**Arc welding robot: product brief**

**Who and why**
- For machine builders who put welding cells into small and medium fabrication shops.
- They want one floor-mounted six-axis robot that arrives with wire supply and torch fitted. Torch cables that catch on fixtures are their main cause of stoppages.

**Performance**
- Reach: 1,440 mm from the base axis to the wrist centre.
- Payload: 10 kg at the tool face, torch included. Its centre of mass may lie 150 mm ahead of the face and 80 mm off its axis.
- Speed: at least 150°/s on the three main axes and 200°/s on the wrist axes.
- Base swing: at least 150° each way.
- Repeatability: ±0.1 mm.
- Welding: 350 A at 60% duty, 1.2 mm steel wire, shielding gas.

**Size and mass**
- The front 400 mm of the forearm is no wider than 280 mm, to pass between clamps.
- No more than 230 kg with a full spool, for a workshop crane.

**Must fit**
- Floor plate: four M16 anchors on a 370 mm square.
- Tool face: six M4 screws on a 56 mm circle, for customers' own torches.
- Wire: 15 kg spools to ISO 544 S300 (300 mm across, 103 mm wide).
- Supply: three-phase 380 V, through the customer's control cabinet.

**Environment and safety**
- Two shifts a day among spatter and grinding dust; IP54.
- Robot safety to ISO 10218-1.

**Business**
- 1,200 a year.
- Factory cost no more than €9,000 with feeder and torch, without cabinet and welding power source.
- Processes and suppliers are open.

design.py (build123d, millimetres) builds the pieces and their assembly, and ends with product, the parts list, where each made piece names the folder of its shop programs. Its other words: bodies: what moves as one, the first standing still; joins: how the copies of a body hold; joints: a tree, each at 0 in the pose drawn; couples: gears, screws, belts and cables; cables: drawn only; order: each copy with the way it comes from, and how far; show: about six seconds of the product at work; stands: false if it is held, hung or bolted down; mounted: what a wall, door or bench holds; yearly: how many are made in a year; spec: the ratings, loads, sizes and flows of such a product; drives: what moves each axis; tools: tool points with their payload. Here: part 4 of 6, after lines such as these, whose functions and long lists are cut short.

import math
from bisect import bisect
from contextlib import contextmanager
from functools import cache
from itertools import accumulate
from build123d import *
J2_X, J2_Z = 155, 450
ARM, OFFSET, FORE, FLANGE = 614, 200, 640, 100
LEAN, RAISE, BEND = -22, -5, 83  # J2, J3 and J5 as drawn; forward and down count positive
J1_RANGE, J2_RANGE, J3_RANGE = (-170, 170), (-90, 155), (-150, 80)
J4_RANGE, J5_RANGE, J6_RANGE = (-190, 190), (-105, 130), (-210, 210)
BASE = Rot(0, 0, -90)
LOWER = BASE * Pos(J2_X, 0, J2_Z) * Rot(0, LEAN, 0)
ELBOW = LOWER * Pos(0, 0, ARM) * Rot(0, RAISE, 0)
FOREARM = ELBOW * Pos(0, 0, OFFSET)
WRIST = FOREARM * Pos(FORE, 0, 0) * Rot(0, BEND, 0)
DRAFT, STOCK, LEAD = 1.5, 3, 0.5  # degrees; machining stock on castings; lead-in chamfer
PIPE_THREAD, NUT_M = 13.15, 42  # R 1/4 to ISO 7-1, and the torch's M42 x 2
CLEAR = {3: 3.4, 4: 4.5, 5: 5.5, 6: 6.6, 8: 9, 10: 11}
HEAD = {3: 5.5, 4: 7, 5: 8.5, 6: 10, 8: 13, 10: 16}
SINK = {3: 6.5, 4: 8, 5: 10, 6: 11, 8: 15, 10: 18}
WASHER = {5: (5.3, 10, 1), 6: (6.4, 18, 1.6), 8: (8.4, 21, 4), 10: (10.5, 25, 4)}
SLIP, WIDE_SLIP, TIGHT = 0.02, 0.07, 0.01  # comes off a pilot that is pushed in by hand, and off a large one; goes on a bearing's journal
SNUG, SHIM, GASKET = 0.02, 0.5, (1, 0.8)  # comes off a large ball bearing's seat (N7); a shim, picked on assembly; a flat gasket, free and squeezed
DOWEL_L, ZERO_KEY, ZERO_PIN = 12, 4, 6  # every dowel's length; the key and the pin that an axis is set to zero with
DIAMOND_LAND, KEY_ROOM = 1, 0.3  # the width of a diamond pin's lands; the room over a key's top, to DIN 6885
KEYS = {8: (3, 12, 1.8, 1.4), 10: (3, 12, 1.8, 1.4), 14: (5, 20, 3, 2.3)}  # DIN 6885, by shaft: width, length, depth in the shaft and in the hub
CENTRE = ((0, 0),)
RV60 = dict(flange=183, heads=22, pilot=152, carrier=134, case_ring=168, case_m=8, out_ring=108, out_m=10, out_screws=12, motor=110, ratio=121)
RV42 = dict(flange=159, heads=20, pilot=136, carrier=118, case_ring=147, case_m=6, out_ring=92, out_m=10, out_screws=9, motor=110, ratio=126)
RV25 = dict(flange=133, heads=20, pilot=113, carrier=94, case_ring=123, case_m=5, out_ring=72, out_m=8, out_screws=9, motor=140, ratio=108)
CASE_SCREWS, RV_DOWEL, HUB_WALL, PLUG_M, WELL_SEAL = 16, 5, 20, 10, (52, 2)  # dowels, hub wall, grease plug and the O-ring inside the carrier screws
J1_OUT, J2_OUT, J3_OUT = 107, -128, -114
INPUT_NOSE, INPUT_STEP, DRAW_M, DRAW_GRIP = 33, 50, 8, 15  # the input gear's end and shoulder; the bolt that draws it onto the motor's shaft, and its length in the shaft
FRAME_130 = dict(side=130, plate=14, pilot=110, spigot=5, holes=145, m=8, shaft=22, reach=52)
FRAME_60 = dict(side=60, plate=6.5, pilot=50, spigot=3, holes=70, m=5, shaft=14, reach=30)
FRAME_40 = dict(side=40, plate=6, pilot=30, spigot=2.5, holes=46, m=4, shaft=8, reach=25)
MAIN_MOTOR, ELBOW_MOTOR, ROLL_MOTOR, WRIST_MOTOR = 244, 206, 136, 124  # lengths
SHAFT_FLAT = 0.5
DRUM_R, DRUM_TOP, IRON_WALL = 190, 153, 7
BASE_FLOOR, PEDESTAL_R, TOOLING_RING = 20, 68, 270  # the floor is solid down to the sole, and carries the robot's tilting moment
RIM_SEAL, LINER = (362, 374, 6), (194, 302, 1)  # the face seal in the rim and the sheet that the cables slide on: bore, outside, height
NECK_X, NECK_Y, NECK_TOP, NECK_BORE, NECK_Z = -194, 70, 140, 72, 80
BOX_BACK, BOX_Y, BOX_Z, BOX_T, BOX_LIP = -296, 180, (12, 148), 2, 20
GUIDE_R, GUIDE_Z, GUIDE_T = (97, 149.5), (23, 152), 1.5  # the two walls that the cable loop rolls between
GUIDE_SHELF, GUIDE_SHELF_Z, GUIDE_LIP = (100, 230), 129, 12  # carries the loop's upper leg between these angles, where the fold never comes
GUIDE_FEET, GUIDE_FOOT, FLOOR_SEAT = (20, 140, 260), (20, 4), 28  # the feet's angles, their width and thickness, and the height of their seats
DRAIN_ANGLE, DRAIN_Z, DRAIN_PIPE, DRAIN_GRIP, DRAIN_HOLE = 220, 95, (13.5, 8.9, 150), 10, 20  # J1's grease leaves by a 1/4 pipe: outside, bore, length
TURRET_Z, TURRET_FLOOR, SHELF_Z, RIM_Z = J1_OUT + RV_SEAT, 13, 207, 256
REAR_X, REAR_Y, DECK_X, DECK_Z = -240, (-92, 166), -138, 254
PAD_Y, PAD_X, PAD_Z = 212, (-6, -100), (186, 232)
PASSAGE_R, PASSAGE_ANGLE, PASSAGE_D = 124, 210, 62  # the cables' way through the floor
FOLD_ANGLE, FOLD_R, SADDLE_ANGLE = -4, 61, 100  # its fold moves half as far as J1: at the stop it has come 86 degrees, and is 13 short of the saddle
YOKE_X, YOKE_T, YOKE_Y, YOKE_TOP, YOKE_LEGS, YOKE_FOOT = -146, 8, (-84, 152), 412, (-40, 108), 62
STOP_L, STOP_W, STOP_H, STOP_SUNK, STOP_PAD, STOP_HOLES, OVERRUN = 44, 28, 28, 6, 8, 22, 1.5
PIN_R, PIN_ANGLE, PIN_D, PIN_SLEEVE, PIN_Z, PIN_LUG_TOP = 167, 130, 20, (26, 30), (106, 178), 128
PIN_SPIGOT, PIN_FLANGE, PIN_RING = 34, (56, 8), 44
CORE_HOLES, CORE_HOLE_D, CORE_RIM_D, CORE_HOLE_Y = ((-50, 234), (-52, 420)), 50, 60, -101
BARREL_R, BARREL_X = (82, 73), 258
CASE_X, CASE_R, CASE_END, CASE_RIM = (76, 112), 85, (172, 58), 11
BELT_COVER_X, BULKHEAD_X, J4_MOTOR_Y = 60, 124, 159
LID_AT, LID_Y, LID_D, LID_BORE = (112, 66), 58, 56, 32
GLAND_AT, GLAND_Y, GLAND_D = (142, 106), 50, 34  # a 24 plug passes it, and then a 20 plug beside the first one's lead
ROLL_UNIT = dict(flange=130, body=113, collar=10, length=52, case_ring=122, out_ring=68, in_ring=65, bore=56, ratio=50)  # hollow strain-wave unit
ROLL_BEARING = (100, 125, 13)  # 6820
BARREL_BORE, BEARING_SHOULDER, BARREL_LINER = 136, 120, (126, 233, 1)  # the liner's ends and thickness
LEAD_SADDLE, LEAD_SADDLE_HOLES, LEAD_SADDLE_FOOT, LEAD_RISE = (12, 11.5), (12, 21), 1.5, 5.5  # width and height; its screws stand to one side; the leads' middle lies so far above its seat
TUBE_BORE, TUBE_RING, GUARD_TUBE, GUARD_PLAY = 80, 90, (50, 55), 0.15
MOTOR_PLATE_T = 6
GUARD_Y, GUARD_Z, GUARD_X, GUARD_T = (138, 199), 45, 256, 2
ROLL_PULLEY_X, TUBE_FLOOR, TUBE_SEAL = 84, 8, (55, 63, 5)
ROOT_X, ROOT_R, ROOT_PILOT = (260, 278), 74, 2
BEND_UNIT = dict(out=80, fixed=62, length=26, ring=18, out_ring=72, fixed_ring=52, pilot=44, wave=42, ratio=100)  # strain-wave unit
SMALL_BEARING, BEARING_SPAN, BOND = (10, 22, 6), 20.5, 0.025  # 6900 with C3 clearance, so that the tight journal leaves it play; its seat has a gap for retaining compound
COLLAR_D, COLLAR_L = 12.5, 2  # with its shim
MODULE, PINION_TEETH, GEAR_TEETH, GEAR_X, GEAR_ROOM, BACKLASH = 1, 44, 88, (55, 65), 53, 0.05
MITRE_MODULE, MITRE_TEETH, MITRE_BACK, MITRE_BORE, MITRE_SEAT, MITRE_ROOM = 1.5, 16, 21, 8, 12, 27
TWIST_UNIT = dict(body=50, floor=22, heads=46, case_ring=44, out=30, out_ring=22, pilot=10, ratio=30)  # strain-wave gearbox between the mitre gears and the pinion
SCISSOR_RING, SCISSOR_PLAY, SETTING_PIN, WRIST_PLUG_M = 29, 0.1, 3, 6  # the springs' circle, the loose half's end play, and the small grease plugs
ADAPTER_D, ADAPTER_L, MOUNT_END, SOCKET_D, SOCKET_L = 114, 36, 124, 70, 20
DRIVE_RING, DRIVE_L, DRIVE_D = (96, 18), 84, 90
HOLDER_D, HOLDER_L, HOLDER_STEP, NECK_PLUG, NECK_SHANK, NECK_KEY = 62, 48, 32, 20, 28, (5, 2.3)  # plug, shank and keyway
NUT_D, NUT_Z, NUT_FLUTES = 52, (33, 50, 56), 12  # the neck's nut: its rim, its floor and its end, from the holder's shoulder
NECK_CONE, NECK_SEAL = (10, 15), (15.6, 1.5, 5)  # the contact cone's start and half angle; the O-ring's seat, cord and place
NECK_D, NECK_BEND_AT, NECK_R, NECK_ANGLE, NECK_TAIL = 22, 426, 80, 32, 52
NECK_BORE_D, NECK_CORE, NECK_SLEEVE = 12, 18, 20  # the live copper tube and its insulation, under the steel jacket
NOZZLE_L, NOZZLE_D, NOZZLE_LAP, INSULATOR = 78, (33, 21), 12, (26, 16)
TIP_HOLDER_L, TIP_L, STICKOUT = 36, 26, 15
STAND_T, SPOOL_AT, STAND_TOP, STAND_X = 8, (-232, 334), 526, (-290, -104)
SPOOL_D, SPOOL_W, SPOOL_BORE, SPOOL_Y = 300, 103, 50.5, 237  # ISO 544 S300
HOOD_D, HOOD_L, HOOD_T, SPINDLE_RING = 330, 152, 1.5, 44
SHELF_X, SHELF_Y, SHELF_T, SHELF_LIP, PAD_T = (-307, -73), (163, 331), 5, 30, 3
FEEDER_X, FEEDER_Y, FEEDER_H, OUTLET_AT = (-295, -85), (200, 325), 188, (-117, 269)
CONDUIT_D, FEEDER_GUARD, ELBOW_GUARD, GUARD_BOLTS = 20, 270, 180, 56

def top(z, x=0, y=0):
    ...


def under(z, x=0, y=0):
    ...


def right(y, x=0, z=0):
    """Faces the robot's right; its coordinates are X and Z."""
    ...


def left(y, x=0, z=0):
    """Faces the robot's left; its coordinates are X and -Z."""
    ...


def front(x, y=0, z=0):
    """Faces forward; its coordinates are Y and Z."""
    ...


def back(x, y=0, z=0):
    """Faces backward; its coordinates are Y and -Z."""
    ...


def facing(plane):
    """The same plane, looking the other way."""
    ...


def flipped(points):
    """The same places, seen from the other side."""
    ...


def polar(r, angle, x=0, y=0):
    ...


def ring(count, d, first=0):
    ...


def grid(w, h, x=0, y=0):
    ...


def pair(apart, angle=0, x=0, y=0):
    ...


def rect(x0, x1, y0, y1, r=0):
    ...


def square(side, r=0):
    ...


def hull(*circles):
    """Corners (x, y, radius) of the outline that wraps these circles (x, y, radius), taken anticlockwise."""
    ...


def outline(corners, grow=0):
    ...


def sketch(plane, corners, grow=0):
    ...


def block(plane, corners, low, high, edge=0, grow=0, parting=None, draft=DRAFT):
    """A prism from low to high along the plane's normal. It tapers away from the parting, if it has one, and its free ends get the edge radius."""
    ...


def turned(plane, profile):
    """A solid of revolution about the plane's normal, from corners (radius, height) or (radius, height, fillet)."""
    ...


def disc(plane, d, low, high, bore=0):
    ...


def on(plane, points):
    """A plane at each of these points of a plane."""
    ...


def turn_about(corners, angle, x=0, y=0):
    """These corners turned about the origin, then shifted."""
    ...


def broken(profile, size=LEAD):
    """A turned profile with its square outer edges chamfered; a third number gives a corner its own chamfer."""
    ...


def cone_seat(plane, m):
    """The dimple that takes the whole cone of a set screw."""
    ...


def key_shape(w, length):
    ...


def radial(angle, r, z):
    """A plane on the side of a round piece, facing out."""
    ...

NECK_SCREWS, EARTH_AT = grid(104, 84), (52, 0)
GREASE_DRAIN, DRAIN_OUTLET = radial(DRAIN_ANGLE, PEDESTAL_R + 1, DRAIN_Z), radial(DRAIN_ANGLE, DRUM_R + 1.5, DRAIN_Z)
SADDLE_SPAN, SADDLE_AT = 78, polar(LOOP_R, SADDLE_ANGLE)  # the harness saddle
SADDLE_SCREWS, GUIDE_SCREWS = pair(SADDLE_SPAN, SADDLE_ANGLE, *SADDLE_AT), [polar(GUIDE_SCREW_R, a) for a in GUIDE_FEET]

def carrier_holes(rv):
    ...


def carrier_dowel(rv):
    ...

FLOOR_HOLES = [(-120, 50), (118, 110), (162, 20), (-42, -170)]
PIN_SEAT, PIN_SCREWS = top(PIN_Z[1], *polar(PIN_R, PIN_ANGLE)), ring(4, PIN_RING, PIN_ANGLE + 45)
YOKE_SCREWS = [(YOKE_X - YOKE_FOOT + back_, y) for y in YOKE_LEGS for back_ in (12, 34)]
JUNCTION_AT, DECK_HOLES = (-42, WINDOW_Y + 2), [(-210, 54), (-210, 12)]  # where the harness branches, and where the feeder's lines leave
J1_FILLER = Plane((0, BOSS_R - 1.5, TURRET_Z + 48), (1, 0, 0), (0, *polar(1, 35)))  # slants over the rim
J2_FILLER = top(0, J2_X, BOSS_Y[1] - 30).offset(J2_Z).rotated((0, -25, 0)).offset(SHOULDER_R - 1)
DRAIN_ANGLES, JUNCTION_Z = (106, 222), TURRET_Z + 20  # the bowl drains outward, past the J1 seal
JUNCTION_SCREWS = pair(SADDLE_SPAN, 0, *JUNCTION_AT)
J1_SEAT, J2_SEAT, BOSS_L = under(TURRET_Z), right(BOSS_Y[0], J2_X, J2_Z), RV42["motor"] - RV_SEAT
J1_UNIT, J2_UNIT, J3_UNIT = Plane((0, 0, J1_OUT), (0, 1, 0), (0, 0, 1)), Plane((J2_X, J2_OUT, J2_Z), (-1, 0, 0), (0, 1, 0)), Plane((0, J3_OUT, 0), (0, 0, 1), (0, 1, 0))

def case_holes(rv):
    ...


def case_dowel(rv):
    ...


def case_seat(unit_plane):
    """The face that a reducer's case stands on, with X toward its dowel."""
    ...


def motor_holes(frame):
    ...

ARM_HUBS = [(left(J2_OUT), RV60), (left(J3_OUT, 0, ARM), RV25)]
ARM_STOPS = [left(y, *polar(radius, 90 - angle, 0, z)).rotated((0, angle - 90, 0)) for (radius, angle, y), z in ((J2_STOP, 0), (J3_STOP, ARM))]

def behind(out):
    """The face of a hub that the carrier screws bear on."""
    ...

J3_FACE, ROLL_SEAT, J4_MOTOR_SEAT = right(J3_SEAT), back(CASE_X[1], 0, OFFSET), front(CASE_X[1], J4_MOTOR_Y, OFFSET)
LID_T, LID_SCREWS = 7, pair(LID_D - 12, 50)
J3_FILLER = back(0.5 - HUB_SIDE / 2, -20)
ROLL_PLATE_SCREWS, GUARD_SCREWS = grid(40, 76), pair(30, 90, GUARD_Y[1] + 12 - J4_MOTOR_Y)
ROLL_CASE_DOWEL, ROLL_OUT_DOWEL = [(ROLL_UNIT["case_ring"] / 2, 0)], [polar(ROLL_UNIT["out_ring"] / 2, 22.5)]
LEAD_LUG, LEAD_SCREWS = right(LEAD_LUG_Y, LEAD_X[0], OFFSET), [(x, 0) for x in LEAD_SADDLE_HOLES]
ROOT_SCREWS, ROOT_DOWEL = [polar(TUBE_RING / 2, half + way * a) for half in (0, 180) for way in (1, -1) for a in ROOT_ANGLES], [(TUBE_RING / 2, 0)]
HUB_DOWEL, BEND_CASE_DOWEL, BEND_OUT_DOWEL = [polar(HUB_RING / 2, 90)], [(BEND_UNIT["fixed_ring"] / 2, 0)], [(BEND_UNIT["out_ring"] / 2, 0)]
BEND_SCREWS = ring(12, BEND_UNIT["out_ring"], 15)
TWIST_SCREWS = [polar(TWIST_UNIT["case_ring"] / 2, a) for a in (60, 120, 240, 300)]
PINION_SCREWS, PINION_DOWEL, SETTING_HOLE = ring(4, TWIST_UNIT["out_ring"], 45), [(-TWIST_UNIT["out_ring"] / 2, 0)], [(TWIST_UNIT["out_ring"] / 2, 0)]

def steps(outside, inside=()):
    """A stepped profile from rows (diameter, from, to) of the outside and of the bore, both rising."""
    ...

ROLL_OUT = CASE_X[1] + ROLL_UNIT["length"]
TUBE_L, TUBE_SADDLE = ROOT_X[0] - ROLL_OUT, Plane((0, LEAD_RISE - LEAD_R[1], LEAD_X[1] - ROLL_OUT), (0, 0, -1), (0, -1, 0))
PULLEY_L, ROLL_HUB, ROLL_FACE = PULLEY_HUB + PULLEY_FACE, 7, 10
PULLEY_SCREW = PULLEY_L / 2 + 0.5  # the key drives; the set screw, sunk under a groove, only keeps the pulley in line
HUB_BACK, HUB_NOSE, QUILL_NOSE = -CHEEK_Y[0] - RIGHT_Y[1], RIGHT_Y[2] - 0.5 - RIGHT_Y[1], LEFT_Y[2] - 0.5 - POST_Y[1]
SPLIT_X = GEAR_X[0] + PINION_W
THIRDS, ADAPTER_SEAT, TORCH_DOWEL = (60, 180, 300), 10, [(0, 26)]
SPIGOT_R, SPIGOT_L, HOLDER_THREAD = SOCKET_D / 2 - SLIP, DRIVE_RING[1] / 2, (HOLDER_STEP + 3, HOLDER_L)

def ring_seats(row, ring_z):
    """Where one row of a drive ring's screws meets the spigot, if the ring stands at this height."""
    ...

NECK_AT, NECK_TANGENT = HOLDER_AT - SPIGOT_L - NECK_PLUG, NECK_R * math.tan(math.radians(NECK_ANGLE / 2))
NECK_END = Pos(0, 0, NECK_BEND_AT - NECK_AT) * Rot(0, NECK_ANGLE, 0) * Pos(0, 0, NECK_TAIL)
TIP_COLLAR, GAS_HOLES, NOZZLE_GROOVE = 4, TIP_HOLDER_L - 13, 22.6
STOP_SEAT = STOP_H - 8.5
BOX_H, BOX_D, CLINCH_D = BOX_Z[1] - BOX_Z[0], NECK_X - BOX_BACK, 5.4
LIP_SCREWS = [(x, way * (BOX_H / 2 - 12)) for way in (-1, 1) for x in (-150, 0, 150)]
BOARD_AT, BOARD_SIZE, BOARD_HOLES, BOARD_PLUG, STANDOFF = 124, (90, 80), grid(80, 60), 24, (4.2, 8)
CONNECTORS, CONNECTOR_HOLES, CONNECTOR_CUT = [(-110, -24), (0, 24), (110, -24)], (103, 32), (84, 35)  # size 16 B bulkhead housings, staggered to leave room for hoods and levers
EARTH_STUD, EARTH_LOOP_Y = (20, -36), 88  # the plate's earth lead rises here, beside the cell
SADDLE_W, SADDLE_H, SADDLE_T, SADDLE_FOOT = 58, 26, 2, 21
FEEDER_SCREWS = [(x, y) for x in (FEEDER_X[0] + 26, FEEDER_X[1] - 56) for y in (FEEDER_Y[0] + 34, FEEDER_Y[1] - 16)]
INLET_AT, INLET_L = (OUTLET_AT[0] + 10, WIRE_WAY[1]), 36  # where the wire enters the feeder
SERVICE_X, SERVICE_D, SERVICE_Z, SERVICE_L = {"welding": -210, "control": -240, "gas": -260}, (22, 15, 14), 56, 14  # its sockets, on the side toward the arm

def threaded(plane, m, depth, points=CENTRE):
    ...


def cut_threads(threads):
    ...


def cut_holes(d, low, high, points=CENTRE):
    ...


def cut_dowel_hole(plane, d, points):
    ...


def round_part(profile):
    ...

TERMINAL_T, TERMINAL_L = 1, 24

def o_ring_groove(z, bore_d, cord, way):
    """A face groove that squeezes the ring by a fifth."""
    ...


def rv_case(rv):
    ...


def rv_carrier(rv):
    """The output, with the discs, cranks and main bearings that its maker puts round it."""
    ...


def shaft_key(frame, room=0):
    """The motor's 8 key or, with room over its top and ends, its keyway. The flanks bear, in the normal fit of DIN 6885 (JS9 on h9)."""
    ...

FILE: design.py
def rv_input(rv):
    """The input gear comes loose with the reducer. It is keyed to the motor's shaft, and drawn home on its end by a bolt."""
    socket, end = rv["motor"] - FRAME_130["reach"], rv["motor"] - 8
    with BuildPart() as gear:
        revolve(sketch(Plane.XZ, broken(steps([(22, INPUT_NOSE, INPUT_STEP), (40, INPUT_STEP, end)], [(CLEAR[DRAW_M], INPUT_NOSE, socket), (FRAME_130["shaft"], socket, end)]), 2 * LEAD)), Axis.Z)
        add(Pos(0, 0, rv["motor"]) * shaft_key(FRAME_130, KEY_ROOM), mode=Mode.SUBTRACT)
    return gear.part


make_base_reducer_case, make_base_reducer_carrier, make_base_reducer_input = (cache(lambda f=f: f(RV42)) for f in (rv_case, rv_carrier, rv_input))
make_shoulder_reducer_case, make_shoulder_reducer_carrier, make_shoulder_reducer_input = (cache(lambda f=f: f(RV60)) for f in (rv_case, rv_carrier, rv_input))
make_elbow_reducer_case, make_elbow_reducer_carrier, make_elbow_reducer_input = (cache(lambda f=f: f(RV25)) for f in (rv_case, rv_carrier, rv_input))


# ---------------------------------------------------------------- servo motors: z = 0 is the flange, the shaft points down, the plugs lie on X
BRAKE, ENCODER = (112, 75), (76, 38)  # diameter, and distance from the end
POWER_PLUG, ENCODER_PLUG = (88, 126), (68, 20)  # their mouths: X, and distance from the end
SHAFT_THREAD = threaded(under(-FRAME_130["reach"]), DRAW_M, 19)  # DIN 332 DS M8


def motor_body(frame, low, high, less=0):
    """Square, with its corners hollowed for the screw heads."""
    side = frame["side"] / 2 - less
    inner = motor_holes(frame)[0][0] - HEAD[frame["m"]] / 2 - frame["side"] / 60
    corner = [(side, inner, frame["side"] / 40), (inner, inner, HEAD[frame["m"]] / 2), (inner, side, frame["side"] / 40)]
    return block(Plane.XY, [p for k in range(4) for p in turn_about(corner, 90 * k)], low, high)


def stub(d, long):
    """A pilot or a shaft's end, with its lead-in."""
    return turned(Plane.XY, broken([(0, -long), (d / 2, -long), (d / 2, 0, 0), (0, 0)], LEAD * (1 + (d > 20))))


def motor_flange(frame):
    add(block(Plane.XY, square(frame["side"], frame["side"] / 11), 0, frame["plate"]))
    add(stub(frame["pilot"] - (WIDE_SLIP if frame["pilot"] > 100 else SLIP), frame["spigot"]))
    cut_holes(CLEAR[frame["m"]], 0, frame["plate"], motor_holes(frame))


def rotor_shape(frame, low, high, play=0):
    """The shaft inside the case, and the magnet rotor on it."""
    return turned(Plane.XY, steps([(frame["shaft"] + 2 * play, low - play, low + 20 - play), (0.45 * frame["side"] + 4 * play, low + 20 - play, high - 14 + play), (frame["shaft"] + 2 * play, high - 14 + play, high + play)]))


@cache
def make_servo_stator(length):
    frame, rear = FRAME_130, length - BRAKE[1]
    with BuildPart() as stator:
        motor_flange(frame)
        add([motor_body(frame, frame["plate"], 34), motor_body(frame, 34, rear - 34, 2), motor_body(frame, rear - 34, rear)])
        add(turned(Plane.XY, [(0, rear), (BRAKE[0] / 2, rear), (BRAKE[0] / 2, length - ENCODER[1], 6), (ENCODER[0] / 2 + 1, length - ENCODER[1]), (ENCODER[0] / 2, length, 6), (0, length)]))
        add(block(front(0, 0, length - POWER_PLUG[1] + 34), square(40, 5), 60, 70))
        add(turned(front(0, 0, length - POWER_PLUG[1] + 34), [(0, 60), (14, 60), (14, POWER_PLUG[0] + 14, 8), (0, POWER_PLUG[0] + 14)]))
        add(disc(top(length - POWER_PLUG[1], POWER_PLUG[0]), 24, 0, 34))
        add([disc(top(z), d + 2, 0, 1, d - 1.5) for d, z in ((BRAKE[0], rear), (BRAKE[0], length - ENCODER[1] - 12))], mode=Mode.SUBTRACT)  # seams of the brake's cover
        add([disc(p, HEAD[4], -1, 2.5) for p in on(top(length - ENCODER[1]), ring(4, ENCODER[0] + 13, 45))])  # the encoder cap's screws
        add(disc(front(0, 0, length - ENCODER_PLUG[1]), 20, 30, ENCODER_PLUG[0]))
        add(rotor_shape(frame, -frame["spigot"], length - 20, 0.1), mode=Mode.SUBTRACT)
        o_ring_groove(0, frame["pilot"] + 4, 2, 1)
    return stator.part


@cache
def make_servo_rotor(length):
    frame = FRAME_130
    with BuildPart() as rotor:
        add(rotor_shape(frame, -frame["spigot"], length - 20))
        add(stub(frame["shaft"] - SLIP, frame["reach"]))
        add(shaft_key(frame))
        cut_threads(SHAFT_THREAD)
    return rotor.part


SMALL_PLUG = (7, 34)  # height, and its mouth's distance from the end


def small_stator(frame, length):
    side = frame["side"] / 2
    with BuildPart() as stator:
        motor_flange(frame)
        add([motor_body(frame, frame["plate"], 16), motor_body(frame, 16, length - 24, 0.6), motor_body(frame, length - 24, length)])
        add(block(front(0), rect(-8, 8, length - SMALL_PLUG[1], length - 8, 2), side - 2, side + SMALL_PLUG[0]))
        add(rotor_shape(frame, -frame["spigot"], length - 8, 0.1), mode=Mode.SUBTRACT)
    return stator.part


def small_rotor(frame, length):
    w, long, deep, _ = KEYS[frame["shaft"]]
    with BuildPart() as rotor:
        add([rotor_shape(frame, -frame["spigot"], length - 8), stub(frame["shaft"] - SLIP, frame["reach"])])
        add(block(radial(0, frame["shaft"] / 2 - deep, long / 2 + 1 - frame["reach"]), key_shape(w, long), 0, w))
    return rotor.part


make_roll_motor_stator, make_roll_motor_rotor = (cache(lambda f=f: f(FRAME_60, ROLL_MOTOR)) for f in (small_stator, small_rotor))
make_wrist_motor_stator, make_wrist_motor_rotor = (cache(lambda f=f: f(FRAME_40, WRIST_MOTOR)) for f in (small_stator, small_rotor))

# ---------------------------------------------------------------- strain-wave units
ROLL_IN = CASE_X[1] - ROLL_PULLEY_X - ROLL_FACE - 2  # z = 0 is the seat of the roll unit's flange; the input points up
ROLL_OUT_THREADS = threaded(under(-ROLL_UNIT["length"]), 4, 10, ring(8, ROLL_UNIT["out_ring"]))
ROLL_IN_THREADS = threaded(top(ROLL_IN), 3, 6, ring(6, ROLL_UNIT["in_ring"]))


@cache
def make_roll_reducer_case():
    u = ROLL_UNIT
    nose, *rest = steps([(u["body"] - WIDE_SLIP, 4 - u["length"], 0), (u["flange"], 0, u["collar"])], [(92.2, 4 - u["length"], -40.1), (100.2, -40.1, -27.9), (80.2, -27.9, 0.1), (72.2, 0.1, u["collar"])])
    with BuildPart() as case:
        revolve(sketch(Plane.XZ, broken([(*nose, 1.5), *rest], 0)), Axis.Z)
        cut_holes(CLEAR[4], 0, u["collar"], ring(8, u["case_ring"], 22.5))
        cut_dowel_hole(under(0), 4, ROLL_CASE_DOWEL)
    return case.part


@cache
def make_roll_reducer_output():
    u = ROLL_UNIT
    with BuildPart() as output:
        revolve(sketch(Plane.XZ, steps([(TUBE_BORE - SLIP, -u["length"], 3 - u["length"]), (92, 3 - u["length"], -40), (100, -40, -28)], [(u["bore"], -u["length"], -28)])), Axis.Z)
        cut_threads(ROLL_OUT_THREADS)
        cut_dowel_hole(under(-u["length"]), 4, ROLL_OUT_DOWEL)
    return output.part


@cache
def make_roll_reducer_input():
    u = ROLL_UNIT
    with BuildPart() as wave:
        revolve(sketch(Plane.XZ, steps([(80, -27.8, 0), (72, 0, ROLL_IN), (u["bore"] + 3 - SLIP, ROLL_IN, ROLL_IN + 3)], [(u["bore"], -27.8, ROLL_IN + 3)])), Axis.Z)
        cut_threads(ROLL_IN_THREADS)
    return wave.part


BEND_THREADS = threaded(top(BEND_UNIT["length"]), 4, 7, ring(8, BEND_UNIT["fixed_ring"], 22.5))  # z = 0 is the floor of the cheek
WAVE_Z, WAVE_SCREW = BEND_UNIT["length"] + HUB_NOSE - HUB_BACK - BEARING_SPAN - COLLAR_L + SHIM, 8  # the input shaft's collar, and the seat of its end screw


@cache
def make_bend_reducer_output():
    u = BEND_UNIT
    with BuildPart() as output:
        revolve(sketch(Plane.XZ, [(0, 0), (u["out"] / 2 - SLIP / 2, 0), (u["out"] / 2 - SLIP / 2, u["ring"]), (31.1, u["ring"]), (31.1, 12.1), (33.1, 12.1), (33.1, 3.9), (0, 3.9)]), Axis.Z)
        cut_holes(CLEAR[3], 0, u["ring"], BEND_SCREWS)
        cut_dowel_hole(under(0), 4, BEND_OUT_DOWEL)
    return output.part


@cache
def make_bend_reducer_case():
    u = BEND_UNIT
    with BuildPart() as case:
        revolve(sketch(Plane.XZ, steps([(66, 4, 12), (u["fixed"], 12, u["length"])], [(u["wave"] + 0.2, 4, 16.1), (u["pilot"], 16.1, u["length"])])), Axis.Z)
        cut_threads(BEND_THREADS)
        cut_dowel_hole(top(u["length"]), 4, BEND_CASE_DOWEL)
    return case.part


@cache
def make_bend_reducer_input():
    """The wave generator comes loose with the reducer. A screw in the input shaft's end clamps it against the collar, so that the shaft's bearings take its thrust."""
    face, floor = 4.1, WAVE_Z - SHIM - MITRE_SEAT - 0.5
    with BuildPart() as wave:
        revolve(sketch(Plane.XZ, broken(steps([(BEND_UNIT["wave"], face, 16), (18, 16, WAVE_Z)], [(SINK[3], face, WAVE_SCREW), (CLEAR[3], WAVE_SCREW, WAVE_Z)]))), Axis.Z)
        add(disc(Plane.XY, MITRE_BORE, floor, WAVE_Z) - block(Plane.XY, rect(MITRE_BORE / 2 - SHAFT_FLAT + SLIP, 9, -9, 9), floor, WAVE_Z), mode=Mode.SUBTRACT)
    return wave.part


PILOT_END = GEAR_X[1] + SCISSOR_PLAY
TWIST_THREADS = threaded(top(GEAR_X[0]), 3, 8, PINION_SCREWS) + threaded(top(PILOT_END), 4, 9)  # z = 0 is the J5 axis


@cache
def make_twist_gearhead_case():
    u = TWIST_UNIT
    with BuildPart() as case:
        revolve(sketch(Plane.XZ, steps([(u["body"] - SLIP, u["floor"], u["heads"]), (37, u["heads"], GEAR_ROOM)], [(12.2, u["floor"], 25.9), (28.2, 25.9, 38), (33.2, 38, 48.1), (u["out"] + 0.2, 48.1, GEAR_ROOM)])), Axis.Z)
        cut_holes(CLEAR[3], u["floor"], u["heads"], TWIST_SCREWS)
    return case.part


@cache
def make_twist_gearhead_output():
    u = TWIST_UNIT
    with BuildPart() as output:
        revolve(sketch(Plane.XZ, steps([(33, 38.1, 48), (u["out"], 48, GEAR_X[0]), (u["pilot"] - SLIP / 2, GEAR_X[0], SPLIT_X), (u["pilot"] - 2 * SLIP, SPLIT_X, PILOT_END)])), Axis.Z)
        cut_threads(TWIST_THREADS)
        cut_dowel_hole(top(GEAR_X[0]), 4, PINION_DOWEL)
    return output.part


@cache
def make_twist_gearhead_input():
    low, shoulder = MITRE_BACK - MITRE_SEAT, MITRE_BACK + SHIM
    with BuildPart() as wave:
        revolve(sketch(Plane.XZ, steps([(MITRE_BORE - SLIP, low, shoulder), (12, shoulder, 26), (28, 26, 37.9)])), Axis.Z)
        add(block(Plane.XY, rect(MITRE_BORE / 2 - SHAFT_FLAT, 9, -9, 9), low, shoulder), mode=Mode.SUBTRACT)
    return wave.part


# ---------------------------------------------------------------- connectors and welding equipment
@cache
def make_connector():
    w, h = CONNECTOR_CUT[0] / 2 - 1, CONNECTOR_CUT[1] / 2 - 1
    with BuildPart() as housing:
        add(block(Plane.XY, rect(-57, 57, -21.5, 21.5, 4), 0, 4))
        add(block(Plane.XY, rect(-46.5, 46.5, -21.5, 21.5, 5), 4, 29))
        add(block(Plane.XY, rect(-w, w, -h, h, 2), -14, 0))
        add(block(Plane.XY, rect(-w, w, -h, h, 2), 16, 29), mode=Mode.SUBTRACT)
        add(block(Plane.XY, rect(-w, 6 - w, h - 6, h), 16, 26))  # key
        add([block(Plane.YZ, hull((0, 19, 6), (34, 24, 3)), x - 0.8, x + 0.8) for x in (-46.9, 46.9)])  # locking lever, lying open
        add(disc(front(0, 34, 24), 5, -47, 47))
        cut_holes(CLEAR[4], 0, 4, grid(*CONNECTOR_HOLES))
    return housing.part


JUNCTION = (52, 46, 78)


@cache
def make_harness_junction():
    """The moulded block where the harness branches."""
    with BuildPart() as junction:
        add(block(Plane.XY, rect(-SADDLE_SPAN / 2 - 9, SADDLE_SPAN / 2 + 9, -11, 11, 8), 0, SADDLE_T))
        add(block(Plane.XY, rect(-JUNCTION[0] / 2, JUNCTION[0] / 2, -JUNCTION[1] / 2, JUNCTION[1] / 2, 5), 0, JUNCTION[2]))
        cut_holes(CLEAR[6], 0, SADDLE_T, pair(SADDLE_SPAN))
    return junction.part


@cache
def make_collision_mount():
    """z = 0 is the adapter's face."""
    end, r = MOUNT_END - ADAPTER_L, SPIGOT_R
    boot = [(44, 0), (44, 14), (49, 20, 4), (52, 30, 5), (48, 38, 3), (52, 46, 5), (48, 54, 3), (52, 62, 5), (46, 72, 4), (44, end)]
    with BuildPart() as mount:
        revolve(sketch(Plane.XZ, [(16, -SOCKET_L), (r, -SOCKET_L), (r, 0), *boot, (r, end), (r, end + SPIGOT_L), (16, end + SPIGOT_L)]), Axis.Z)
        add([cone_seat(radial(a, r, -SOCKET_L / 2), 8) for a in THIRDS] + [cone_seat(seat, 5) for seat in ring_seats(0, end)], mode=Mode.SUBTRACT)
        cut_dowel_hole(under(-SOCKET_L), 4, flipped(TORCH_DOWEL))
        cut_dowel_hole(top(end + SPIGOT_L), 4, TORCH_DOWEL)
    return mount.part


DRIVE_MOTOR = dict(angle=-90, out=(52, 112), long=(0, 74), half=27)  # the finned block: its side, and its reach across and along the torch


def neck_plug(d, low, high):
    """The neck's end, or its socket: a spigot for the gas seal, and behind it the cone that carries the current."""
    start, angle = NECK_CONE
    slope = math.tan(math.radians(angle))
    return [(0, low), (d / 2, low), (d / 2, start + (d - NECK_CORE) / 2 / slope), (NECK_CORE / 2 + (high - start) * slope, high), (0, high)]


@cache
def make_pull_drive():
    spigot, r = SPIGOT_L, SPIGOT_R
    with BuildPart() as drive:
        revolve(sketch(Plane.XZ, [(5, -spigot), (r, -spigot), (r, 0), (DRIVE_D / 2, 0, 2), (DRIVE_D / 2, DRIVE_L, 2), (r, DRIVE_L), (r, DRIVE_L + spigot), (5, DRIVE_L + spigot)]), Axis.Z)
        add(turned(top(DRIVE_L + spigot - NECK_PLUG), neck_plug(NECK_CORE + 2 * SLIP, -1, NECK_PLUG + 1)), mode=Mode.SUBTRACT)
        add(block(Plane.XY, turn_about(rect(20, DRIVE_MOTOR["out"][0], -28, 28, 3), DRIVE_MOTOR["angle"]), 2, DRIVE_L - 2))
        add([disc(radial(a, DRIVE_D / 2, DRIVE_L - 24), HEAD[3], -1, 1.5) for a in (30, 150, 210, 330)])  # the cover's screws
        add([cone_seat(seat, 5) for seat in ring_seats(1, -DRIVE_RING[1]) + ring_seats(0, DRIVE_L)], mode=Mode.SUBTRACT)
        cut_holes(4, -spigot, DOWEL_L / 2 + 1 - spigot, TORCH_DOWEL)
        cut_dowel_hole(top(DRIVE_L + spigot), 4, TORCH_DOWEL)
    return drive.part


@cache
def make_pull_motor():
    m = DRIVE_MOTOR
    with BuildPart() as motor:
        add(block(Plane.XY, turn_about(rect(*m["out"], -m["half"], m["half"], 4), m["angle"]), *m["long"], edge=2))
        for r in range(m["out"][1] - 48, m["out"][1] - 6, 10):
            add([block(Plane.XY, turn_about(rect(r, r + 4, way * m["half"] - 3, way * m["half"] + 3), m["angle"]), -20, 100) for way in (-1, 1)], mode=Mode.SUBTRACT)
        add(block(Plane.XY, turn_about(rect(m["out"][0], m["out"][0] + 9, -20, 20, 2), m["angle"]), -DRIVE_RING[1], 4))  # duct of the collision switches' lead
    return motor.part


def neck_tube(d, bore_d, start, short):
    """One of the swan neck's three tubes, from this height to so far short of its end."""
    with BuildLine() as path:
        FilletPolyline((0, 0, start), (0, 0, NECK_BEND_AT - NECK_AT), (NECK_END * Pos(0, 0, -short)).position, radius=NECK_R)
    return Solid.sweep(Face(Wire.make_circle(d / 2, top(start)), [Wire.make_circle(bore_d / 2, top(start))]), path.wire())


NECK_GAP, CONE_BACK = 4, NECK_PLUG + 1  # the insulation runs so far past each end of the jacket
HOLDER_Z = NECK_PLUG + SPIGOT_L


@cache
def make_torch_neck():
    seat, cord, z = NECK_SEAL
    with BuildPart() as core:
        add(turned(Plane.XY, broken(neck_plug(NECK_CORE, 0, CONE_BACK))))
        cut_holes(NECK_BORE_D, 0, CONE_BACK)
        add(neck_tube(NECK_CORE, NECK_BORE_D, CONE_BACK, 0))
        add(disc(top(z), NECK_D, -1, 1, seat), mode=Mode.SUBTRACT)
        add(disc(Plane(NECK_END), 14, -16, 1), mode=Mode.SUBTRACT)  # M14
    return core.part


@cache
def make_neck_seal():
    """The socket squeezes it by a fifth."""
    seat, cord, z = NECK_SEAL
    with BuildPart() as seal:
        with Locations((0, 0, z)):
            Torus((seat + cord) / 2, cord / 2)
    return seal.part


@cache
def make_neck_sleeve():
    """Its flange passes the nut's thrust from the jacket to the back of the cone."""
    with BuildPart() as sleeve:
        add([neck_tube(NECK_SLEEVE, NECK_CORE, CONE_BACK, 0), disc(Plane.XY, NECK_SHANK - 1, CONE_BACK, CONE_BACK + NECK_GAP, NECK_SLEEVE - 1)])
    return sleeve.part


@cache
def make_neck_jacket():
    """Its shank and key are the neck holder's bore and keyway. The shank stands proud of the holder, so that the nut bears on it alone."""
    low, r, half = CONE_BACK + NECK_GAP, NECK_SHANK / 2 - SLIP, (NECK_KEY[0] - SLIP) / 2
    with BuildPart() as jacket:
        add([neck_tube(NECK_D, NECK_SLEEVE, low, NECK_GAP), disc(Plane.XY, 2 * r, low, HOLDER_Z + NUT_Z[1], NECK_D - 1)])
        add(block(Plane.XY, rect(-half, half, r - 1, r + 2), low, HOLDER_Z + HOLDER_L))
    return jacket.part


NUT_THREAD = threaded(under(HOLDER_Z + NUT_Z[0]), NUT_M, NUT_Z[1] - NUT_Z[0])


@cache
def make_neck_nut():
    """Captive on the neck. At 8 N m it draws the cone into its seat with about 1 kN."""
    rim, floor, end = (HOLDER_Z + z for z in NUT_Z)
    with BuildPart() as nut:
        revolve(sketch(Plane.XZ, broken([(NUT_M / 2, rim), (NUT_D / 2, rim), (NUT_D / 2, end, 5), (NECK_D / 2 + 0.25, end), (NECK_D / 2 + 0.25, floor), (NUT_M / 2, floor)])), Axis.Z)
        cut_holes(6, rim + 4, end, ring(NUT_FLUTES, NUT_D + 3))
    return nut.part


@cache
def make_nozzle_insulator():
    """It is a slip fit in the nozzle, whose two screws stand in its groove."""
    d, long = INSULATOR[0] - 2 * SLIP, INSULATOR[1]
    return round_part(steps([(d, 0, long / 2 - 1.5), (NOZZLE_GROOVE, long / 2 - 1.5, long / 2 + 1.5), (d, long / 2 + 1.5, long)], [(16, 0, long)]))


@cache
def make_contact_tip():
    return round_part([(0.7, -8), (3, -8), (3, 0), (4, 0), (4, TIP_L - 6), (2.5, TIP_L), (0.7, TIP_L)])


FEEDER_Z = STAND_TOP + SHELF_T + PAD_T
FEEDER_THREADS = threaded(under(0), 6, 10, flipped(FEEDER_SCREWS)) + threaded(top(FEEDER_H - 12, *OUTLET_AT), 5, 9, pair(GUARD_BOLTS, 90))


@cache
def make_wire_feeder():
    """z = 0 is its floor; X and Y are the turret's."""
    (x0, x1), (y0, y1), step = FEEDER_X, FEEDER_Y, OUTLET_AT[0] - 36
    with BuildPart() as feeder:
        add(block(Plane.YZ, [(y0, 0), (y1 - 4, 0), (y1 - 4, FEEDER_H - 12, 3), (y0, FEEDER_H - 12, 26)], x0 + 4, x1 - 3))
        add(block(Plane.XY, rect(x0, step, y0 + 30, y1, 5), FEEDER_H - 76, FEEDER_H, edge=3))  # lid
        add(block(Plane.YZ, [(y0 + 4, 8, 3), (y1 - 8, 8, 3), (y1 - 8, FEEDER_H - 16, 3), (y0 + 4, FEEDER_H - 16, 22)], x1 - 3, x1))  # door
        add([disc(top(0, x1, y0 + 12), 10, z, z + 28) for z in (20, FEEDER_H - 72)])  # hinges
        add(block(Plane.YZ, rect(y1 - 34, y1 - 10, 26, 56, 3), x1, x1 + 6))  # latch
        add(disc(left(y1 - 4, x1 - 24, 88), 14, 0, 8))  # pressure knob
        add(disc(Plane.YZ.shift_origin((0, y1 - 13, FEEDER_H - 7)), 22, x0 + 6, step + 10))  # the lid's hinge
        add([disc(p, 9, 0, 3) for p in on(left(y1 - 4), [(x, -20) for x in (x0 + 32, x0 + 60, step - 8)])])  # screw heads
        add([block(left(y1 - 4), rect(x, x + 20, -z - 2, 2 - z, 2), -3, 1) for x in range(x0 + 36, step - 10, 26) for z in (36, 46, 56, 66)], mode=Mode.SUBTRACT)  # vents
        add(disc(top(0, *INLET_AT), 12, -INLET_L, 0))
        add([disc(right(y0, x, SERVICE_Z), d, 0, SERVICE_L) for x, d in zip(SERVICE_X.values(), SERVICE_D)])
        cut_threads(FEEDER_THREADS)
    return feeder.part


@cache
def make_bend_guard(length, play):
    with BuildPart() as guard:
        revolve(sketch(Plane.XZ, [(CONDUIT_D / 2 + play, 0), (21, 0), (21, length - 170), (CONDUIT_D / 2 + 2.5, length), (CONDUIT_D / 2 + play, length)]), Axis.Z)
        extrude(Face(outline(hull((-GUARD_BOLTS / 2, 0, 7), (0, -1, 21), (GUARD_BOLTS / 2, 0, 7), (0, 1, 21))), [Wire.make_circle(15)]), 6, dir=(0, 0, 1))
        cut_holes(CLEAR[5], 0, 6, pair(GUARD_BOLTS))
    return guard.part


SPOOL_Z = SPOOL_Y - PAD_Y - STAND_T - HOOD_T  # z = 0 is the floor of the hood
SPINDLE_THREADS = threaded(under(0), 6, 9, ring(4, SPINDLE_RING, 45))
SPINDLE_NOSE = {"d": 36, "pitch": 3, "from": [0, 0, SPOOL_Z + SPOOL_W + 16], "to": [0, 0, SPOOL_Z + SPOOL_W]}


def spindle_shaft(play=0):
    return turned(Plane.XY, steps([(20 + 2 * play, 10, 90 - play), (34 + 2 * play, 90 - play, 100 + play)]))


@cache
def make_spindle_shaft():
    with BuildPart() as shaft:
        add([disc(Plane.XY, 60, 0, 10), spindle_shaft()])
        cut_threads(SPINDLE_THREADS)
    return shaft.part


@cache
def make_spindle_hub():
    with BuildPart() as hub:
        revolve(sketch(Plane.XZ, steps([(104, 10.1, SPOOL_Z), (SPOOL_BORE - 0.3, SPOOL_Z, SPOOL_Z + SPOOL_W - 1), (SPINDLE_NOSE["d"], SPOOL_Z + SPOOL_W - 1, SPOOL_Z + SPOOL_W + 16)])), Axis.Z)
        add(disc(top(SPOOL_Z, 44.5), 9.5, 0, 12))  # drive pin
        add(spindle_shaft(0.1), mode=Mode.SUBTRACT)
    return hub.part


@cache
def make_spindle_nut():
    with BuildPart() as nut:
        revolve(sketch(Plane.XZ, [(SPINDLE_NOSE["d"] / 2, 0), (42, 0), (42, 5, 2), (30, 6), (29, 18, 3), (SPINDLE_NOSE["d"] / 2, 18)]), Axis.Z)
        add([block(Plane.XY, turn_about(rect(26, 40, -2.5, 2.5, 2), a), 4, 15) for a in range(0, 360, 60)])
    return nut.part


COIL_D, CHEEK_T = (210, 284), 6


@cache
def make_spool():
    r, w = SPOOL_D / 2, SPOOL_W
    with BuildPart() as spool:
        revolve(sketch(Plane.XZ, [(SPOOL_BORE / 2, 0), (r, 0), (r, CHEEK_T), (COIL_D[0] / 2, CHEEK_T), (COIL_D[0] / 2, w - CHEEK_T), (r, w - CHEEK_T), (r, w), (SPOOL_BORE / 2, w)]), Axis.Z)
        sector = [polar(54, -9), polar(r - 7, -13), polar(r - 4, 0), polar(r - 7, 13), polar(54, 9)]
        add([block(Plane.XY, turn_about(sector, a), w - 3, w) for a in range(0, 360, 30)], mode=Mode.SUBTRACT)
        cut_holes(10, 0, 20, [(44.5, 0)])
    return spool.part


@cache
def make_wire_coil():
    return round_part(rect(COIL_D[0] / 2, COIL_D[1] / 2, CHEEK_T, SPOOL_W - CHEEK_T))


# ================================================================ putting it together
# Cap screws are class 12.9. Screws and set screws go in with medium thread locker, and grease plugs with thread sealant.
# The wrist's gear chamber, the cable cover and the connector box's seams are closed with liquid gasket, which isn't drawn
# Paint is masked off at both earth points, and serrated washers bite there.
PLACES, BODIES, JOINS, JOINTS, COUPLES, DRIVES, ORDER = {}, {}, [], [], [], [], []
BENCHES = [ORDER]
UP, DOWN, AHEAD, ASTERN, TO_LEFT, TO_RIGHT = (0, 0, 1), (0, 0, -1), (1, 0, 0), (-1, 0, 0), (0, 1, 0), (0, -1, 0)


def within(plane, inner):
    """A plane of a piece, where the piece stands on another."""
    return Plane(plane.location * inner.location)


def step(copies, way, travel, path=()):
    """One step of the assembly: in a straight line, or along a path of moves counted from its place outward."""
    move = {"path": path} if path else {"from": way, "travel": travel}
    BENCHES[-1].append({"put": copies, **move} if BENCHES[-1] else {"put": copies})

class Link:
    """A body that moves as one, and the frame in which its pieces are placed."""

    def __init__(self, name, frame):
        self.name, self.frame = name, frame
        BODIES[name] = []

    def point(self, p):
        return [round(v, 4) for v in (self.frame * Pos(*p)).position]

    def way(self, v):
        return [round(c, 6) for c in (self.frame * Pos(*v)).position - self.frame.position]

    def hinge(self, joint, name, plane, frame=None, **more):
        """A new link that turns on this one, about the plane's normal."""
        JOINTS.append({"name": joint, "type": "hinge", "on": self.name, "moves": name, "at": self.point(plane.origin), "axis": self.way(plane.z_dir), **more})
        return Link(name, frame or self.frame)

    def spinner(self, name, plane):
        return self.hinge(name, name, plane)

    def fit(self, piece_name, plane):
        """Places a copy, and gives its name."""
        PLACES.setdefault(piece_name, []).append(self.frame * plane.location)
        BODIES[self.name].append(f"{piece_name}-{len(PLACES[piece_name])}")
        return BODIES[self.name][-1]

    def put(self, piece_name, plane=Plane.XY, travel=40, way=None, at=CENTRE, **joins):
        """One step of the assembly: copies at these points of the plane, from above it unless a way is given. Gives the first one's name."""
        copies = [self.fit(piece_name, p) for p in on(plane, at)]
        step(copies, self.way(way or plane.z_dir), travel)
        JOINS.extend([copy, host, how] for copy in copies for how, host in joins.items())
        return copies[0]

    def screws(self, m, length, seat, at=CENTRE, washers=False):
        if washers:
            self.put(f"Washer M{m}", seat, 20, at=at)
            seat = seat.offset(WASHER[m][2])
        self.put(f"Screw M{m}x{length}", seat, length + 6, at=at)

    def set_screws(self, m, length, plane, z, tip, angles):
        for angle in angles:
            self.put(f"Set screw M{m}x{length}", within(plane, radial(angle, tip + length, z)), length + 8)

    def cone_screws(self, m, length, plane, z, r, angles):
        """Their cones fill the dimples in a spigot of this radius."""
        for angle in angles:
            self.put(f"Cone screw M{m}x{length}", within(plane, radial(angle, r - m / 2 + 0.5 + length, z)), length + 8)

    def dowel(self, d, face, at, host):
        self.put(f"Dowel {d}x{DOWEL_L}", face.offset(-DOWEL_L / 2), 20, at=at, press=host)

    def diamond_pin(self, d, face, at, host):
        """Sets the angle about a pilot or a round dowel, and leaves the distance from it free.
        Its shank slips into the reamed hole with retaining compound, and its lands are turned across that distance before the compound sets."""
        for p in on(face, at):
            self.put(f"Diamond pin {d}x{DOWEL_L}", Plane(p.origin, p.origin - face.origin, face.z_dir).offset(-DOWEL_L / 2), 20, glue=host)

    def unit(self, plane, travel, *parts, way=None):
        """The parts (link, piece) of one bought unit."""
        copies = [link.fit(name, Plane(link.frame.inverse() * self.frame * plane.location)) for link, name in parts]
        step(copies, self.way(way or plane.z_dir), travel)
        return copies

    def bearing(self, size, plane, outer, inner, travel=30, way=None):
        """outer and inner: the link that carries each ring. Gives both rings' names."""
        return self.unit(plane, travel, (outer, f"Bearing {size} outer ring"), (inner, f"Bearing {size} inner ring"), way=way)

    def o_ring(self, bore_d, cord, plane, way=None):
        self.put(f"O-ring {bore_d}x{cord}", plane.offset(0.4 * cord), 20, way)

    @contextmanager
    def group(self, name, way, travel, path=()):
        """What is built aside, and then goes in as one."""
        BENCHES.append([])
        yield
        ORDER.append({"group": name, "steps": BENCHES.pop()})
        step(["@" + name], self.way(way), travel, [self.way(move) for move in path])


def pressed(rings, housing, shaft):
    JOINS.extend([[rings[0], housing, "press"], [rings[1], shaft, "press"]])


def geared(follower, driver, between, **how):
    COUPLES.append({"follows": follower, "drive": driver, "between": between, **how})


def driven(joint, motor, rated, peak, speed, **more):
    DRIVES.append({"joint": joint, "by": motor[:2], "rated": rated, "peak": peak, "speed": speed, "brake": True, **more})


def from_pose(limits, drawn):
    return [limit - drawn for limit in limits]


# Each range is the axis's own. The controller keeps the torch off the turret where J2 and J3 together would bring it there
base = Link("base", BASE)
turret = base.hinge("J1", "turret", Plane.XY, range=list(J1_RANGE))
arm = turret.hinge("J2", "lower arm", left(0, J2_X, J2_Z), LOWER, range=from_pose(J2_RANGE, LEAN))
elbow = arm.hinge("J3", "elbow", left(0, 0, ARM), ELBOW, range=from_pose(J3_RANGE, RAISE))
forearm = elbow.hinge("J4", "forearm", front(0, 0, OFFSET), FOREARM, range=list(J4_RANGE))
wrist = forearm.hinge("J5", "wrist", left(0, FORE), WRIST, range=from_pose(J5_RANGE, BEND))
flange = wrist.hinge("J6", "flange", front(0), range=list(J6_RANGE))


def fit_stop(link, seat, name):
    with link.group(name, seat.z_dir, 40):
        stop, middle = link.put("Stop block", seat.offset(-STOP_SUNK)), (STOP_H - STOP_SUNK) / 2
        for side in (left(STOP_W / 2, 0, middle), right(-STOP_W / 2, 0, middle)):
            link.put("Stop pad", within(seat, side), 10, glue=stop)
    link.screws(8, 35, seat.offset(STOP_SEAT - STOP_SUNK), pair(STOP_HOLES))


def fit_reducer(size, rv, out, housing, casting, carried, hub):
    """A cycloidal reducer, less its input gear, on the housing that also takes its motor. Gives the carrier's name."""
    housing.diamond_pin(RV_DOWEL, case_seat(out), case_dowel(rv), casting)
    housing.o_ring(rv["pilot"], 1.5, case_seat(out))
    case, carrier = housing.fit(size + " reducer case", out), carried.fit(size + " reducer carrier", hub)
    step([case, carrier], housing.way(-out.z_dir), 110)
    housing.screws(rv["case_m"], 40, facing(out.offset(rv["heads"])), case_holes(rv))
    return carrier


def fit_motor(joint, size, rv, out, housing, carrier, sense, path=()):
    """The motor goes in with the reducer's input gear bolted to its shaft; sense is -1 where the reducer's case moves."""
    rotor, seat = housing.spinner(joint + " rotor", out), out.offset(rv["motor"])
    housing.o_ring(FRAME_130["pilot"] + 4, 2, seat)
    with housing.group(joint + " motor", seat.z_dir, rv["motor"], path):
        motor = housing.unit(seat, 0, (housing, size + " motor stator"), (rotor, size + " motor rotor"))
        gear = rotor.put(carrier.rpartition(" ")[0] + " input", out, 60, -out.z_dir)
        length = rv["motor"] - FRAME_130["reach"] - INPUT_NOSE + DRAW_GRIP
        rotor.put(f"Draw bolt M{DRAW_M}x{length}", facing(out.offset(INPUT_NOSE)), length + 6)
    housing.screws(8, 25, seat.offset(FRAME_130["plate"]), motor_holes(FRAME_130))
    geared(rotor.name, joint, [gear, carrier], ratio=sense * rv["ratio"], unit=True)
    return motor


def fit_grease_plug(link, plane, m=PLUG_M):
    link.put(f"Set screw M{m}x{m}", plane, 20)


def fit_lead_saddle(link, seat):
    link.put("Lead saddle", seat, 100)
    link.screws(4, 8, seat.offset(LEAD_SADDLE_FOOT), LEAD_SCREWS)


def bolt_arm(out, rv):
    """Thick hardened washers spread the screws' preload over the aged aluminium, at under 100 MPa."""
    arm.screws(rv["out_m"], 40, behind(out), flipped(carrier_holes(rv)), washers=True)
    fit_grease_plug(arm, behind(out))


def lock_pulley(link, plane, shaft_d):
    link.set_screws(3, 6, plane, PULLEY_SCREW, (shaft_d - SLIP) / 2, [90])


def fit_belt(link, name, plane, toward):
    belt = link.fit(name, Plane(plane.origin, Vector(toward) - plane.origin, plane.z_dir))
    BENCHES[-1].append({"put": [belt], "in_place": "wound"})  # an endless belt, slipped on while its motor is slid inward
    return belt


# ---------------------------------------------------------------- base and connector box
foot = base.put("Base")
base.diamond_pin(RV_DOWEL, top(J1_OUT), carrier_dowel(RV42), foot)
base.put("Loop liner", top(BASE_FLOOR), 150, glue=foot)
base.put("Rim seal", top(DRUM_TOP - RIM_SEAL[2]), 20, press=foot)
base.put("Saddle insert", Plane((*SADDLE_AT, BASE_FLOOR), (*polar(1, SADDLE_ANGLE), 0), (*polar(1, SADDLE_ANGLE - 90), 0)), 50, UP)
base.put("Cable saddle", Plane((*SADDLE_AT, FLOOR_SEAT + SADDLE_H), (*polar(1, SADDLE_ANGLE), 0), DOWN), 50, UP)
base.screws(6, 10, top(FLOOR_SEAT + SADDLE_T), SADDLE_SCREWS)
drain_grommet = base.put("Drain grommet", DRAIN_OUTLET, 20, press=foot)
base.put("Drain pipe", GREASE_DRAIN.offset(-DRAIN_GRIP), DRAIN_PIPE[2], press=drain_grommet)  # with thread locker, so that it stays when its cap is taken off
base.put("Drain cap", GREASE_DRAIN.offset(DRAIN_PIPE[2] - 2 * DRAIN_GRIP), 20)
with base.group("cable guide", UP, 140):
    wall = base.put("Outer guide", top(GUIDE_Z[0]))
    shelf = base.put("Guide shelf", top(GUIDE_SHELF_Z - GUIDE_T), 60, weld=wall)
    base.put("Inner guide", top(GUIDE_Z[0]), 130, weld=shelf)
    for angle in GUIDE_FEET:
        base.put("Guide foot", top(FLOOR_SEAT).rotated((0, 0, angle)), 20, (*polar(1, angle), 0), weld=wall)
base.screws(6, 12, top(FLOOR_SEAT + GUIDE_FOOT[1]), GUIDE_SCREWS)
box_plane, plate_plane = back(NECK_X, 0, NECK_Z), front(BOX_BACK, 0, NECK_Z)
board_screws = [(BOARD_AT + x, y) for x, y in BOARD_HOLES]
with base.group("connector box", ASTERN, 30):
    box = base.put("Connector box", box_plane)
    base.put("Clinch nut", facing(box_plane.offset(BOX_D - 2 * BOX_T)), 10, at=LIP_SCREWS, press=box)
    base.put("Standoff", box_plane, 12, AHEAD, board_screws, press=box)
base.screws(6, 12, box_plane.offset(BOX_T), NECK_SCREWS)
base.put("Neck grommet", box_plane.offset(BOX_T), 20, press=foot)
base.put("Lock washer", box_plane.offset(BOX_T), 20, at=[EARTH_AT])
for k, way in enumerate((DOWN, UP)):
    base.put("Earth lug", Plane((NECK_X - BOX_T - 0.7 - k * TERMINAL_T, EARTH_AT[0], NECK_Z), way, ASTERN), 20)
base.put("Earth screw", box_plane.offset(BOX_T + 0.7 + 2 * TERMINAL_T), 20, at=[EARTH_AT])
base.put("Battery board", box_plane.offset(STANDOFF[1]), 110, at=[(BOARD_AT, 0)])
base.screws(3, 6, box_plane.offset(STANDOFF[1] + 1.6), board_screws)
with base.group("connector plate", ASTERN, 120):
    plate = base.put("Connector plate", plate_plane)
    connector_screws = [p for at in CONNECTORS for p in grid(*CONNECTOR_HOLES, *at)]
    base.put("Clinch nut", plate_plane.offset(BOX_T), 10, at=connector_screws, press=plate)
    stud = Plane((BOX_BACK, EARTH_STUD[0], NECK_Z + EARTH_STUD[1]), TO_RIGHT, AHEAD)
    base.put("Earth stud", stud, 20, ASTERN, press=plate)
    for name, height in (("Lock washer", 0), ("Earth lug", 0.7), ("Earth nut", 0.7 + TERMINAL_T)):
        base.put(name, stud.offset(BOX_T + height), 20)
    for name, (y, z) in zip(("Power connector", "Encoder connector", "Welding connector"), CONNECTORS):
        base.put(name, Plane((BOX_BACK, y, NECK_Z + z), TO_LEFT if z > 0 else TO_RIGHT, ASTERN))  # each lever opens toward the free half of the plate
    base.screws(4, 10, facing(plate_plane).offset(4), flipped(connector_screws))
base.screws(4, 10, facing(plate_plane), LIP_SCREWS)

# ---------------------------------------------------------------- J1 and J2
base.o_ring(*WELL_SEAL, top(J1_OUT))
with turret.group("turret", UP, 80):
    casting = turret.put("Turret")
    carrier = fit_reducer("Base", RV42, J1_UNIT, turret, casting, base, top(J1_OUT))
    turret.put("Set screw M10x10", J1_SEAT.offset(-1), 20, at=flipped(FLOOR_HOLES))
    turret.put("Harness junction", top(JUNCTION_Z, *JUNCTION_AT), 100)
    turret.screws(6, 10, top(JUNCTION_Z + SADDLE_T), JUNCTION_SCREWS)
    for name, at in zip(("Welding cable grommet", "Service grommet"), DECK_HOLES):
        turret.put(name, top(DECK_Z + 2, *at), 20, press=casting)
    turret.put("Passage grommet", Plane((*polar(PASSAGE_R, PASSAGE_ANGLE), TURRET_Z + TURRET_FLOOR), (*polar(1, PASSAGE_ANGLE), 0), UP), 20, press=casting)
    fit_grease_plug(turret, J1_FILLER.offset(-4))
    fit_grease_plug(turret, J2_FILLER)
base.screws(RV42["out_m"], 35, under(J1_OUT - HUB_WALL), flipped(carrier_holes(RV42)))
past_shoulder = [(0, 0, 70), (-10, 0, 0), (0, 0, 360)]
driven("J1", fit_motor("J1", "Main", RV42, J1_UNIT, turret, carrier, -1, past_shoulder), 412, 1029, 169)
carrier = fit_reducer("Shoulder", RV60, J2_UNIT, turret, casting, arm, ARM_HUBS[0][0])
driven("J2", fit_motor("J2", "Main", RV60, J2_UNIT, turret, carrier, 1), 600, 1500, 169)
turret.put("Lifting yoke", back(YOKE_X, 0, YOKE_TOP), 30, UP)
turret.screws(8, 20, top(DECK_Z + YOKE_T), YOKE_SCREWS)
with turret.group("stop pin", UP, 170):
    pin = turret.put("Stop pin", PIN_SEAT.offset(PIN_Z[0] - PIN_Z[1]))
    turret.put("Pin sleeve", PIN_SEAT.offset(PIN_Z[0] - PIN_Z[1]), way=DOWN, press=pin)
turret.screws(6, 20, PIN_SEAT.offset(PIN_FLANGE[1]), PIN_SCREWS)

with arm.group("lower arm", TO_RIGHT, 60):
    casting = arm.put("Lower arm")
    arm.put("Core plug", left(CORE_HOLE_Y), 20, at=flipped(CORE_HOLES), press=casting)
    for name, seat in zip(("J2 stop", "J3 stop"), ARM_STOPS):
        fit_stop(arm, seat, name)
    for out, rv in ARM_HUBS:
        arm.diamond_pin(RV_DOWEL, out, carrier_dowel(rv), casting)
        arm.o_ring(*WELL_SEAL, out)
bolt_arm(*ARM_HUBS[0])

# ---------------------------------------------------------------- J3 and J4
roll_motor = Plane((CASE_X[1] + MOTOR_PLATE_T, J4_MOTOR_Y, OFFSET), TO_RIGHT, AHEAD)
roll_input, j4_rotor = elbow.spinner("J4 input", ROLL_SEAT), elbow.spinner("J4 rotor", facing(roll_motor))
with elbow.group("elbow", TO_LEFT, 60):
    casting = elbow.put("Elbow housing")
    liner = elbow.fit("Barrel liner", front(BARREL_LINER[0], 0, OFFSET))
    BENCHES[-1].append({"put": [liner], "in_place": "opened"})  # a band that is curled to pass the nose, and springs open in the barrel
    JOINS.append([liner, casting, "glue"])
    carrier = fit_reducer("Elbow", RV25, J3_UNIT, elbow, casting, arm, ARM_HUBS[1][0])
    fit_grease_plug(elbow, J3_FILLER.offset(-1))
    driven("J3", fit_motor("J3", "Elbow", RV25, J3_UNIT, elbow, carrier, -1), 245, 612, 169)
    elbow.diamond_pin(4, ROLL_SEAT, ROLL_CASE_DOWEL, casting)
    _, roll_output, roll_wave = elbow.unit(ROLL_SEAT, 100, (elbow, "Roll reducer case"), (forearm, "Roll reducer output"), (roll_input, "Roll reducer input"))
    elbow.screws(4, 20, ROLL_SEAT.offset(ROLL_UNIT["collar"]), ring(8, ROLL_UNIT["case_ring"], 22.5))
    roll_pulley = roll_input.put("Roll pulley", ROLL_SEAT.offset(ROLL_IN))
    roll_input.screws(3, 16, back(ROLL_PULLEY_X, 0, OFFSET), ring(6, ROLL_UNIT["in_ring"]))
    with forearm.group("roll tube", AHEAD, 110):
        tube = forearm.put("Roll tube", front(ROLL_OUT))
        pressed(forearm.bearing(6820, front(BARREL_X - ROLL_BEARING[2]), elbow, forearm), casting, tube)
        forearm.dowel(5, front(ROOT_X[0]), ROOT_DOWEL, tube)
        forearm.diamond_pin(4, back(ROLL_OUT), flipped(ROLL_OUT_DOWEL), tube)
        fit_lead_saddle(forearm, within(front(ROLL_OUT), TUBE_SADDLE))
    forearm.screws(4, 16, front(ROLL_OUT + TUBE_FLOOR), ring(8, ROLL_UNIT["out_ring"]))
    fit_lead_saddle(elbow, LEAD_LUG)
    with elbow.group("roll motor", AHEAD, 50):
        motor = elbow.unit(roll_motor, 0, (elbow, "Roll motor stator"), (j4_rotor, "Roll motor rotor"))
        elbow.put("Roll motor plate", facing(roll_motor))
        elbow.screws(5, 12, roll_motor.offset(FRAME_60["plate"]), motor_holes(FRAME_60))
        pulley_plane = facing(roll_motor).offset(MOTOR_PLATE_T + ROLL_IN - ROLL_HUB)
        motor_pulley = j4_rotor.put("Roll motor pulley", pulley_plane, 30)
        j4_rotor.set_screws(4, 12, pulley_plane, ROLL_HUB / 2, (FRAME_60["shaft"] - SLIP) / 2, [90])
    elbow.screws(5, 16, roll_motor, ROLL_PLATE_SCREWS, washers=True)
    belt_x = CASE_X[1] - ROLL_IN - 0.5
    belt = fit_belt(elbow, "Roll belt", back(belt_x, J4_MOTOR_Y, OFFSET), (belt_x, 0, OFFSET))
    geared("J4 input", "J4", [roll_wave, roll_output], ratio=ROLL_UNIT["ratio"], unit=True)
    geared("J4 rotor", "J4 input", [motor_pulley, roll_pulley], belt=belt)
    driven("J4", motor, 43, 96, 280)
    elbow.put("Motor guard", right(GUARD_Y[1], CASE_X[1], OFFSET), 160, AHEAD)
    elbow.screws(4, 10, J4_MOTOR_SEAT.offset(GUARD_T), GUARD_SCREWS)
    elbow.put("Grommet", left(GLAND_Y, *GLAND_AT), 20, press=casting)
    elbow.put("Lid gasket", left(LID_Y, *LID_AT), 20)
    elbow.put("Elbow lid", left(LID_Y + GASKET[1], *LID_AT), 20)
    elbow.screws(4, 10, left(LID_Y + GASKET[1] + 4, *LID_AT), LID_SCREWS)
bolt_arm(*ARM_HUBS[1])
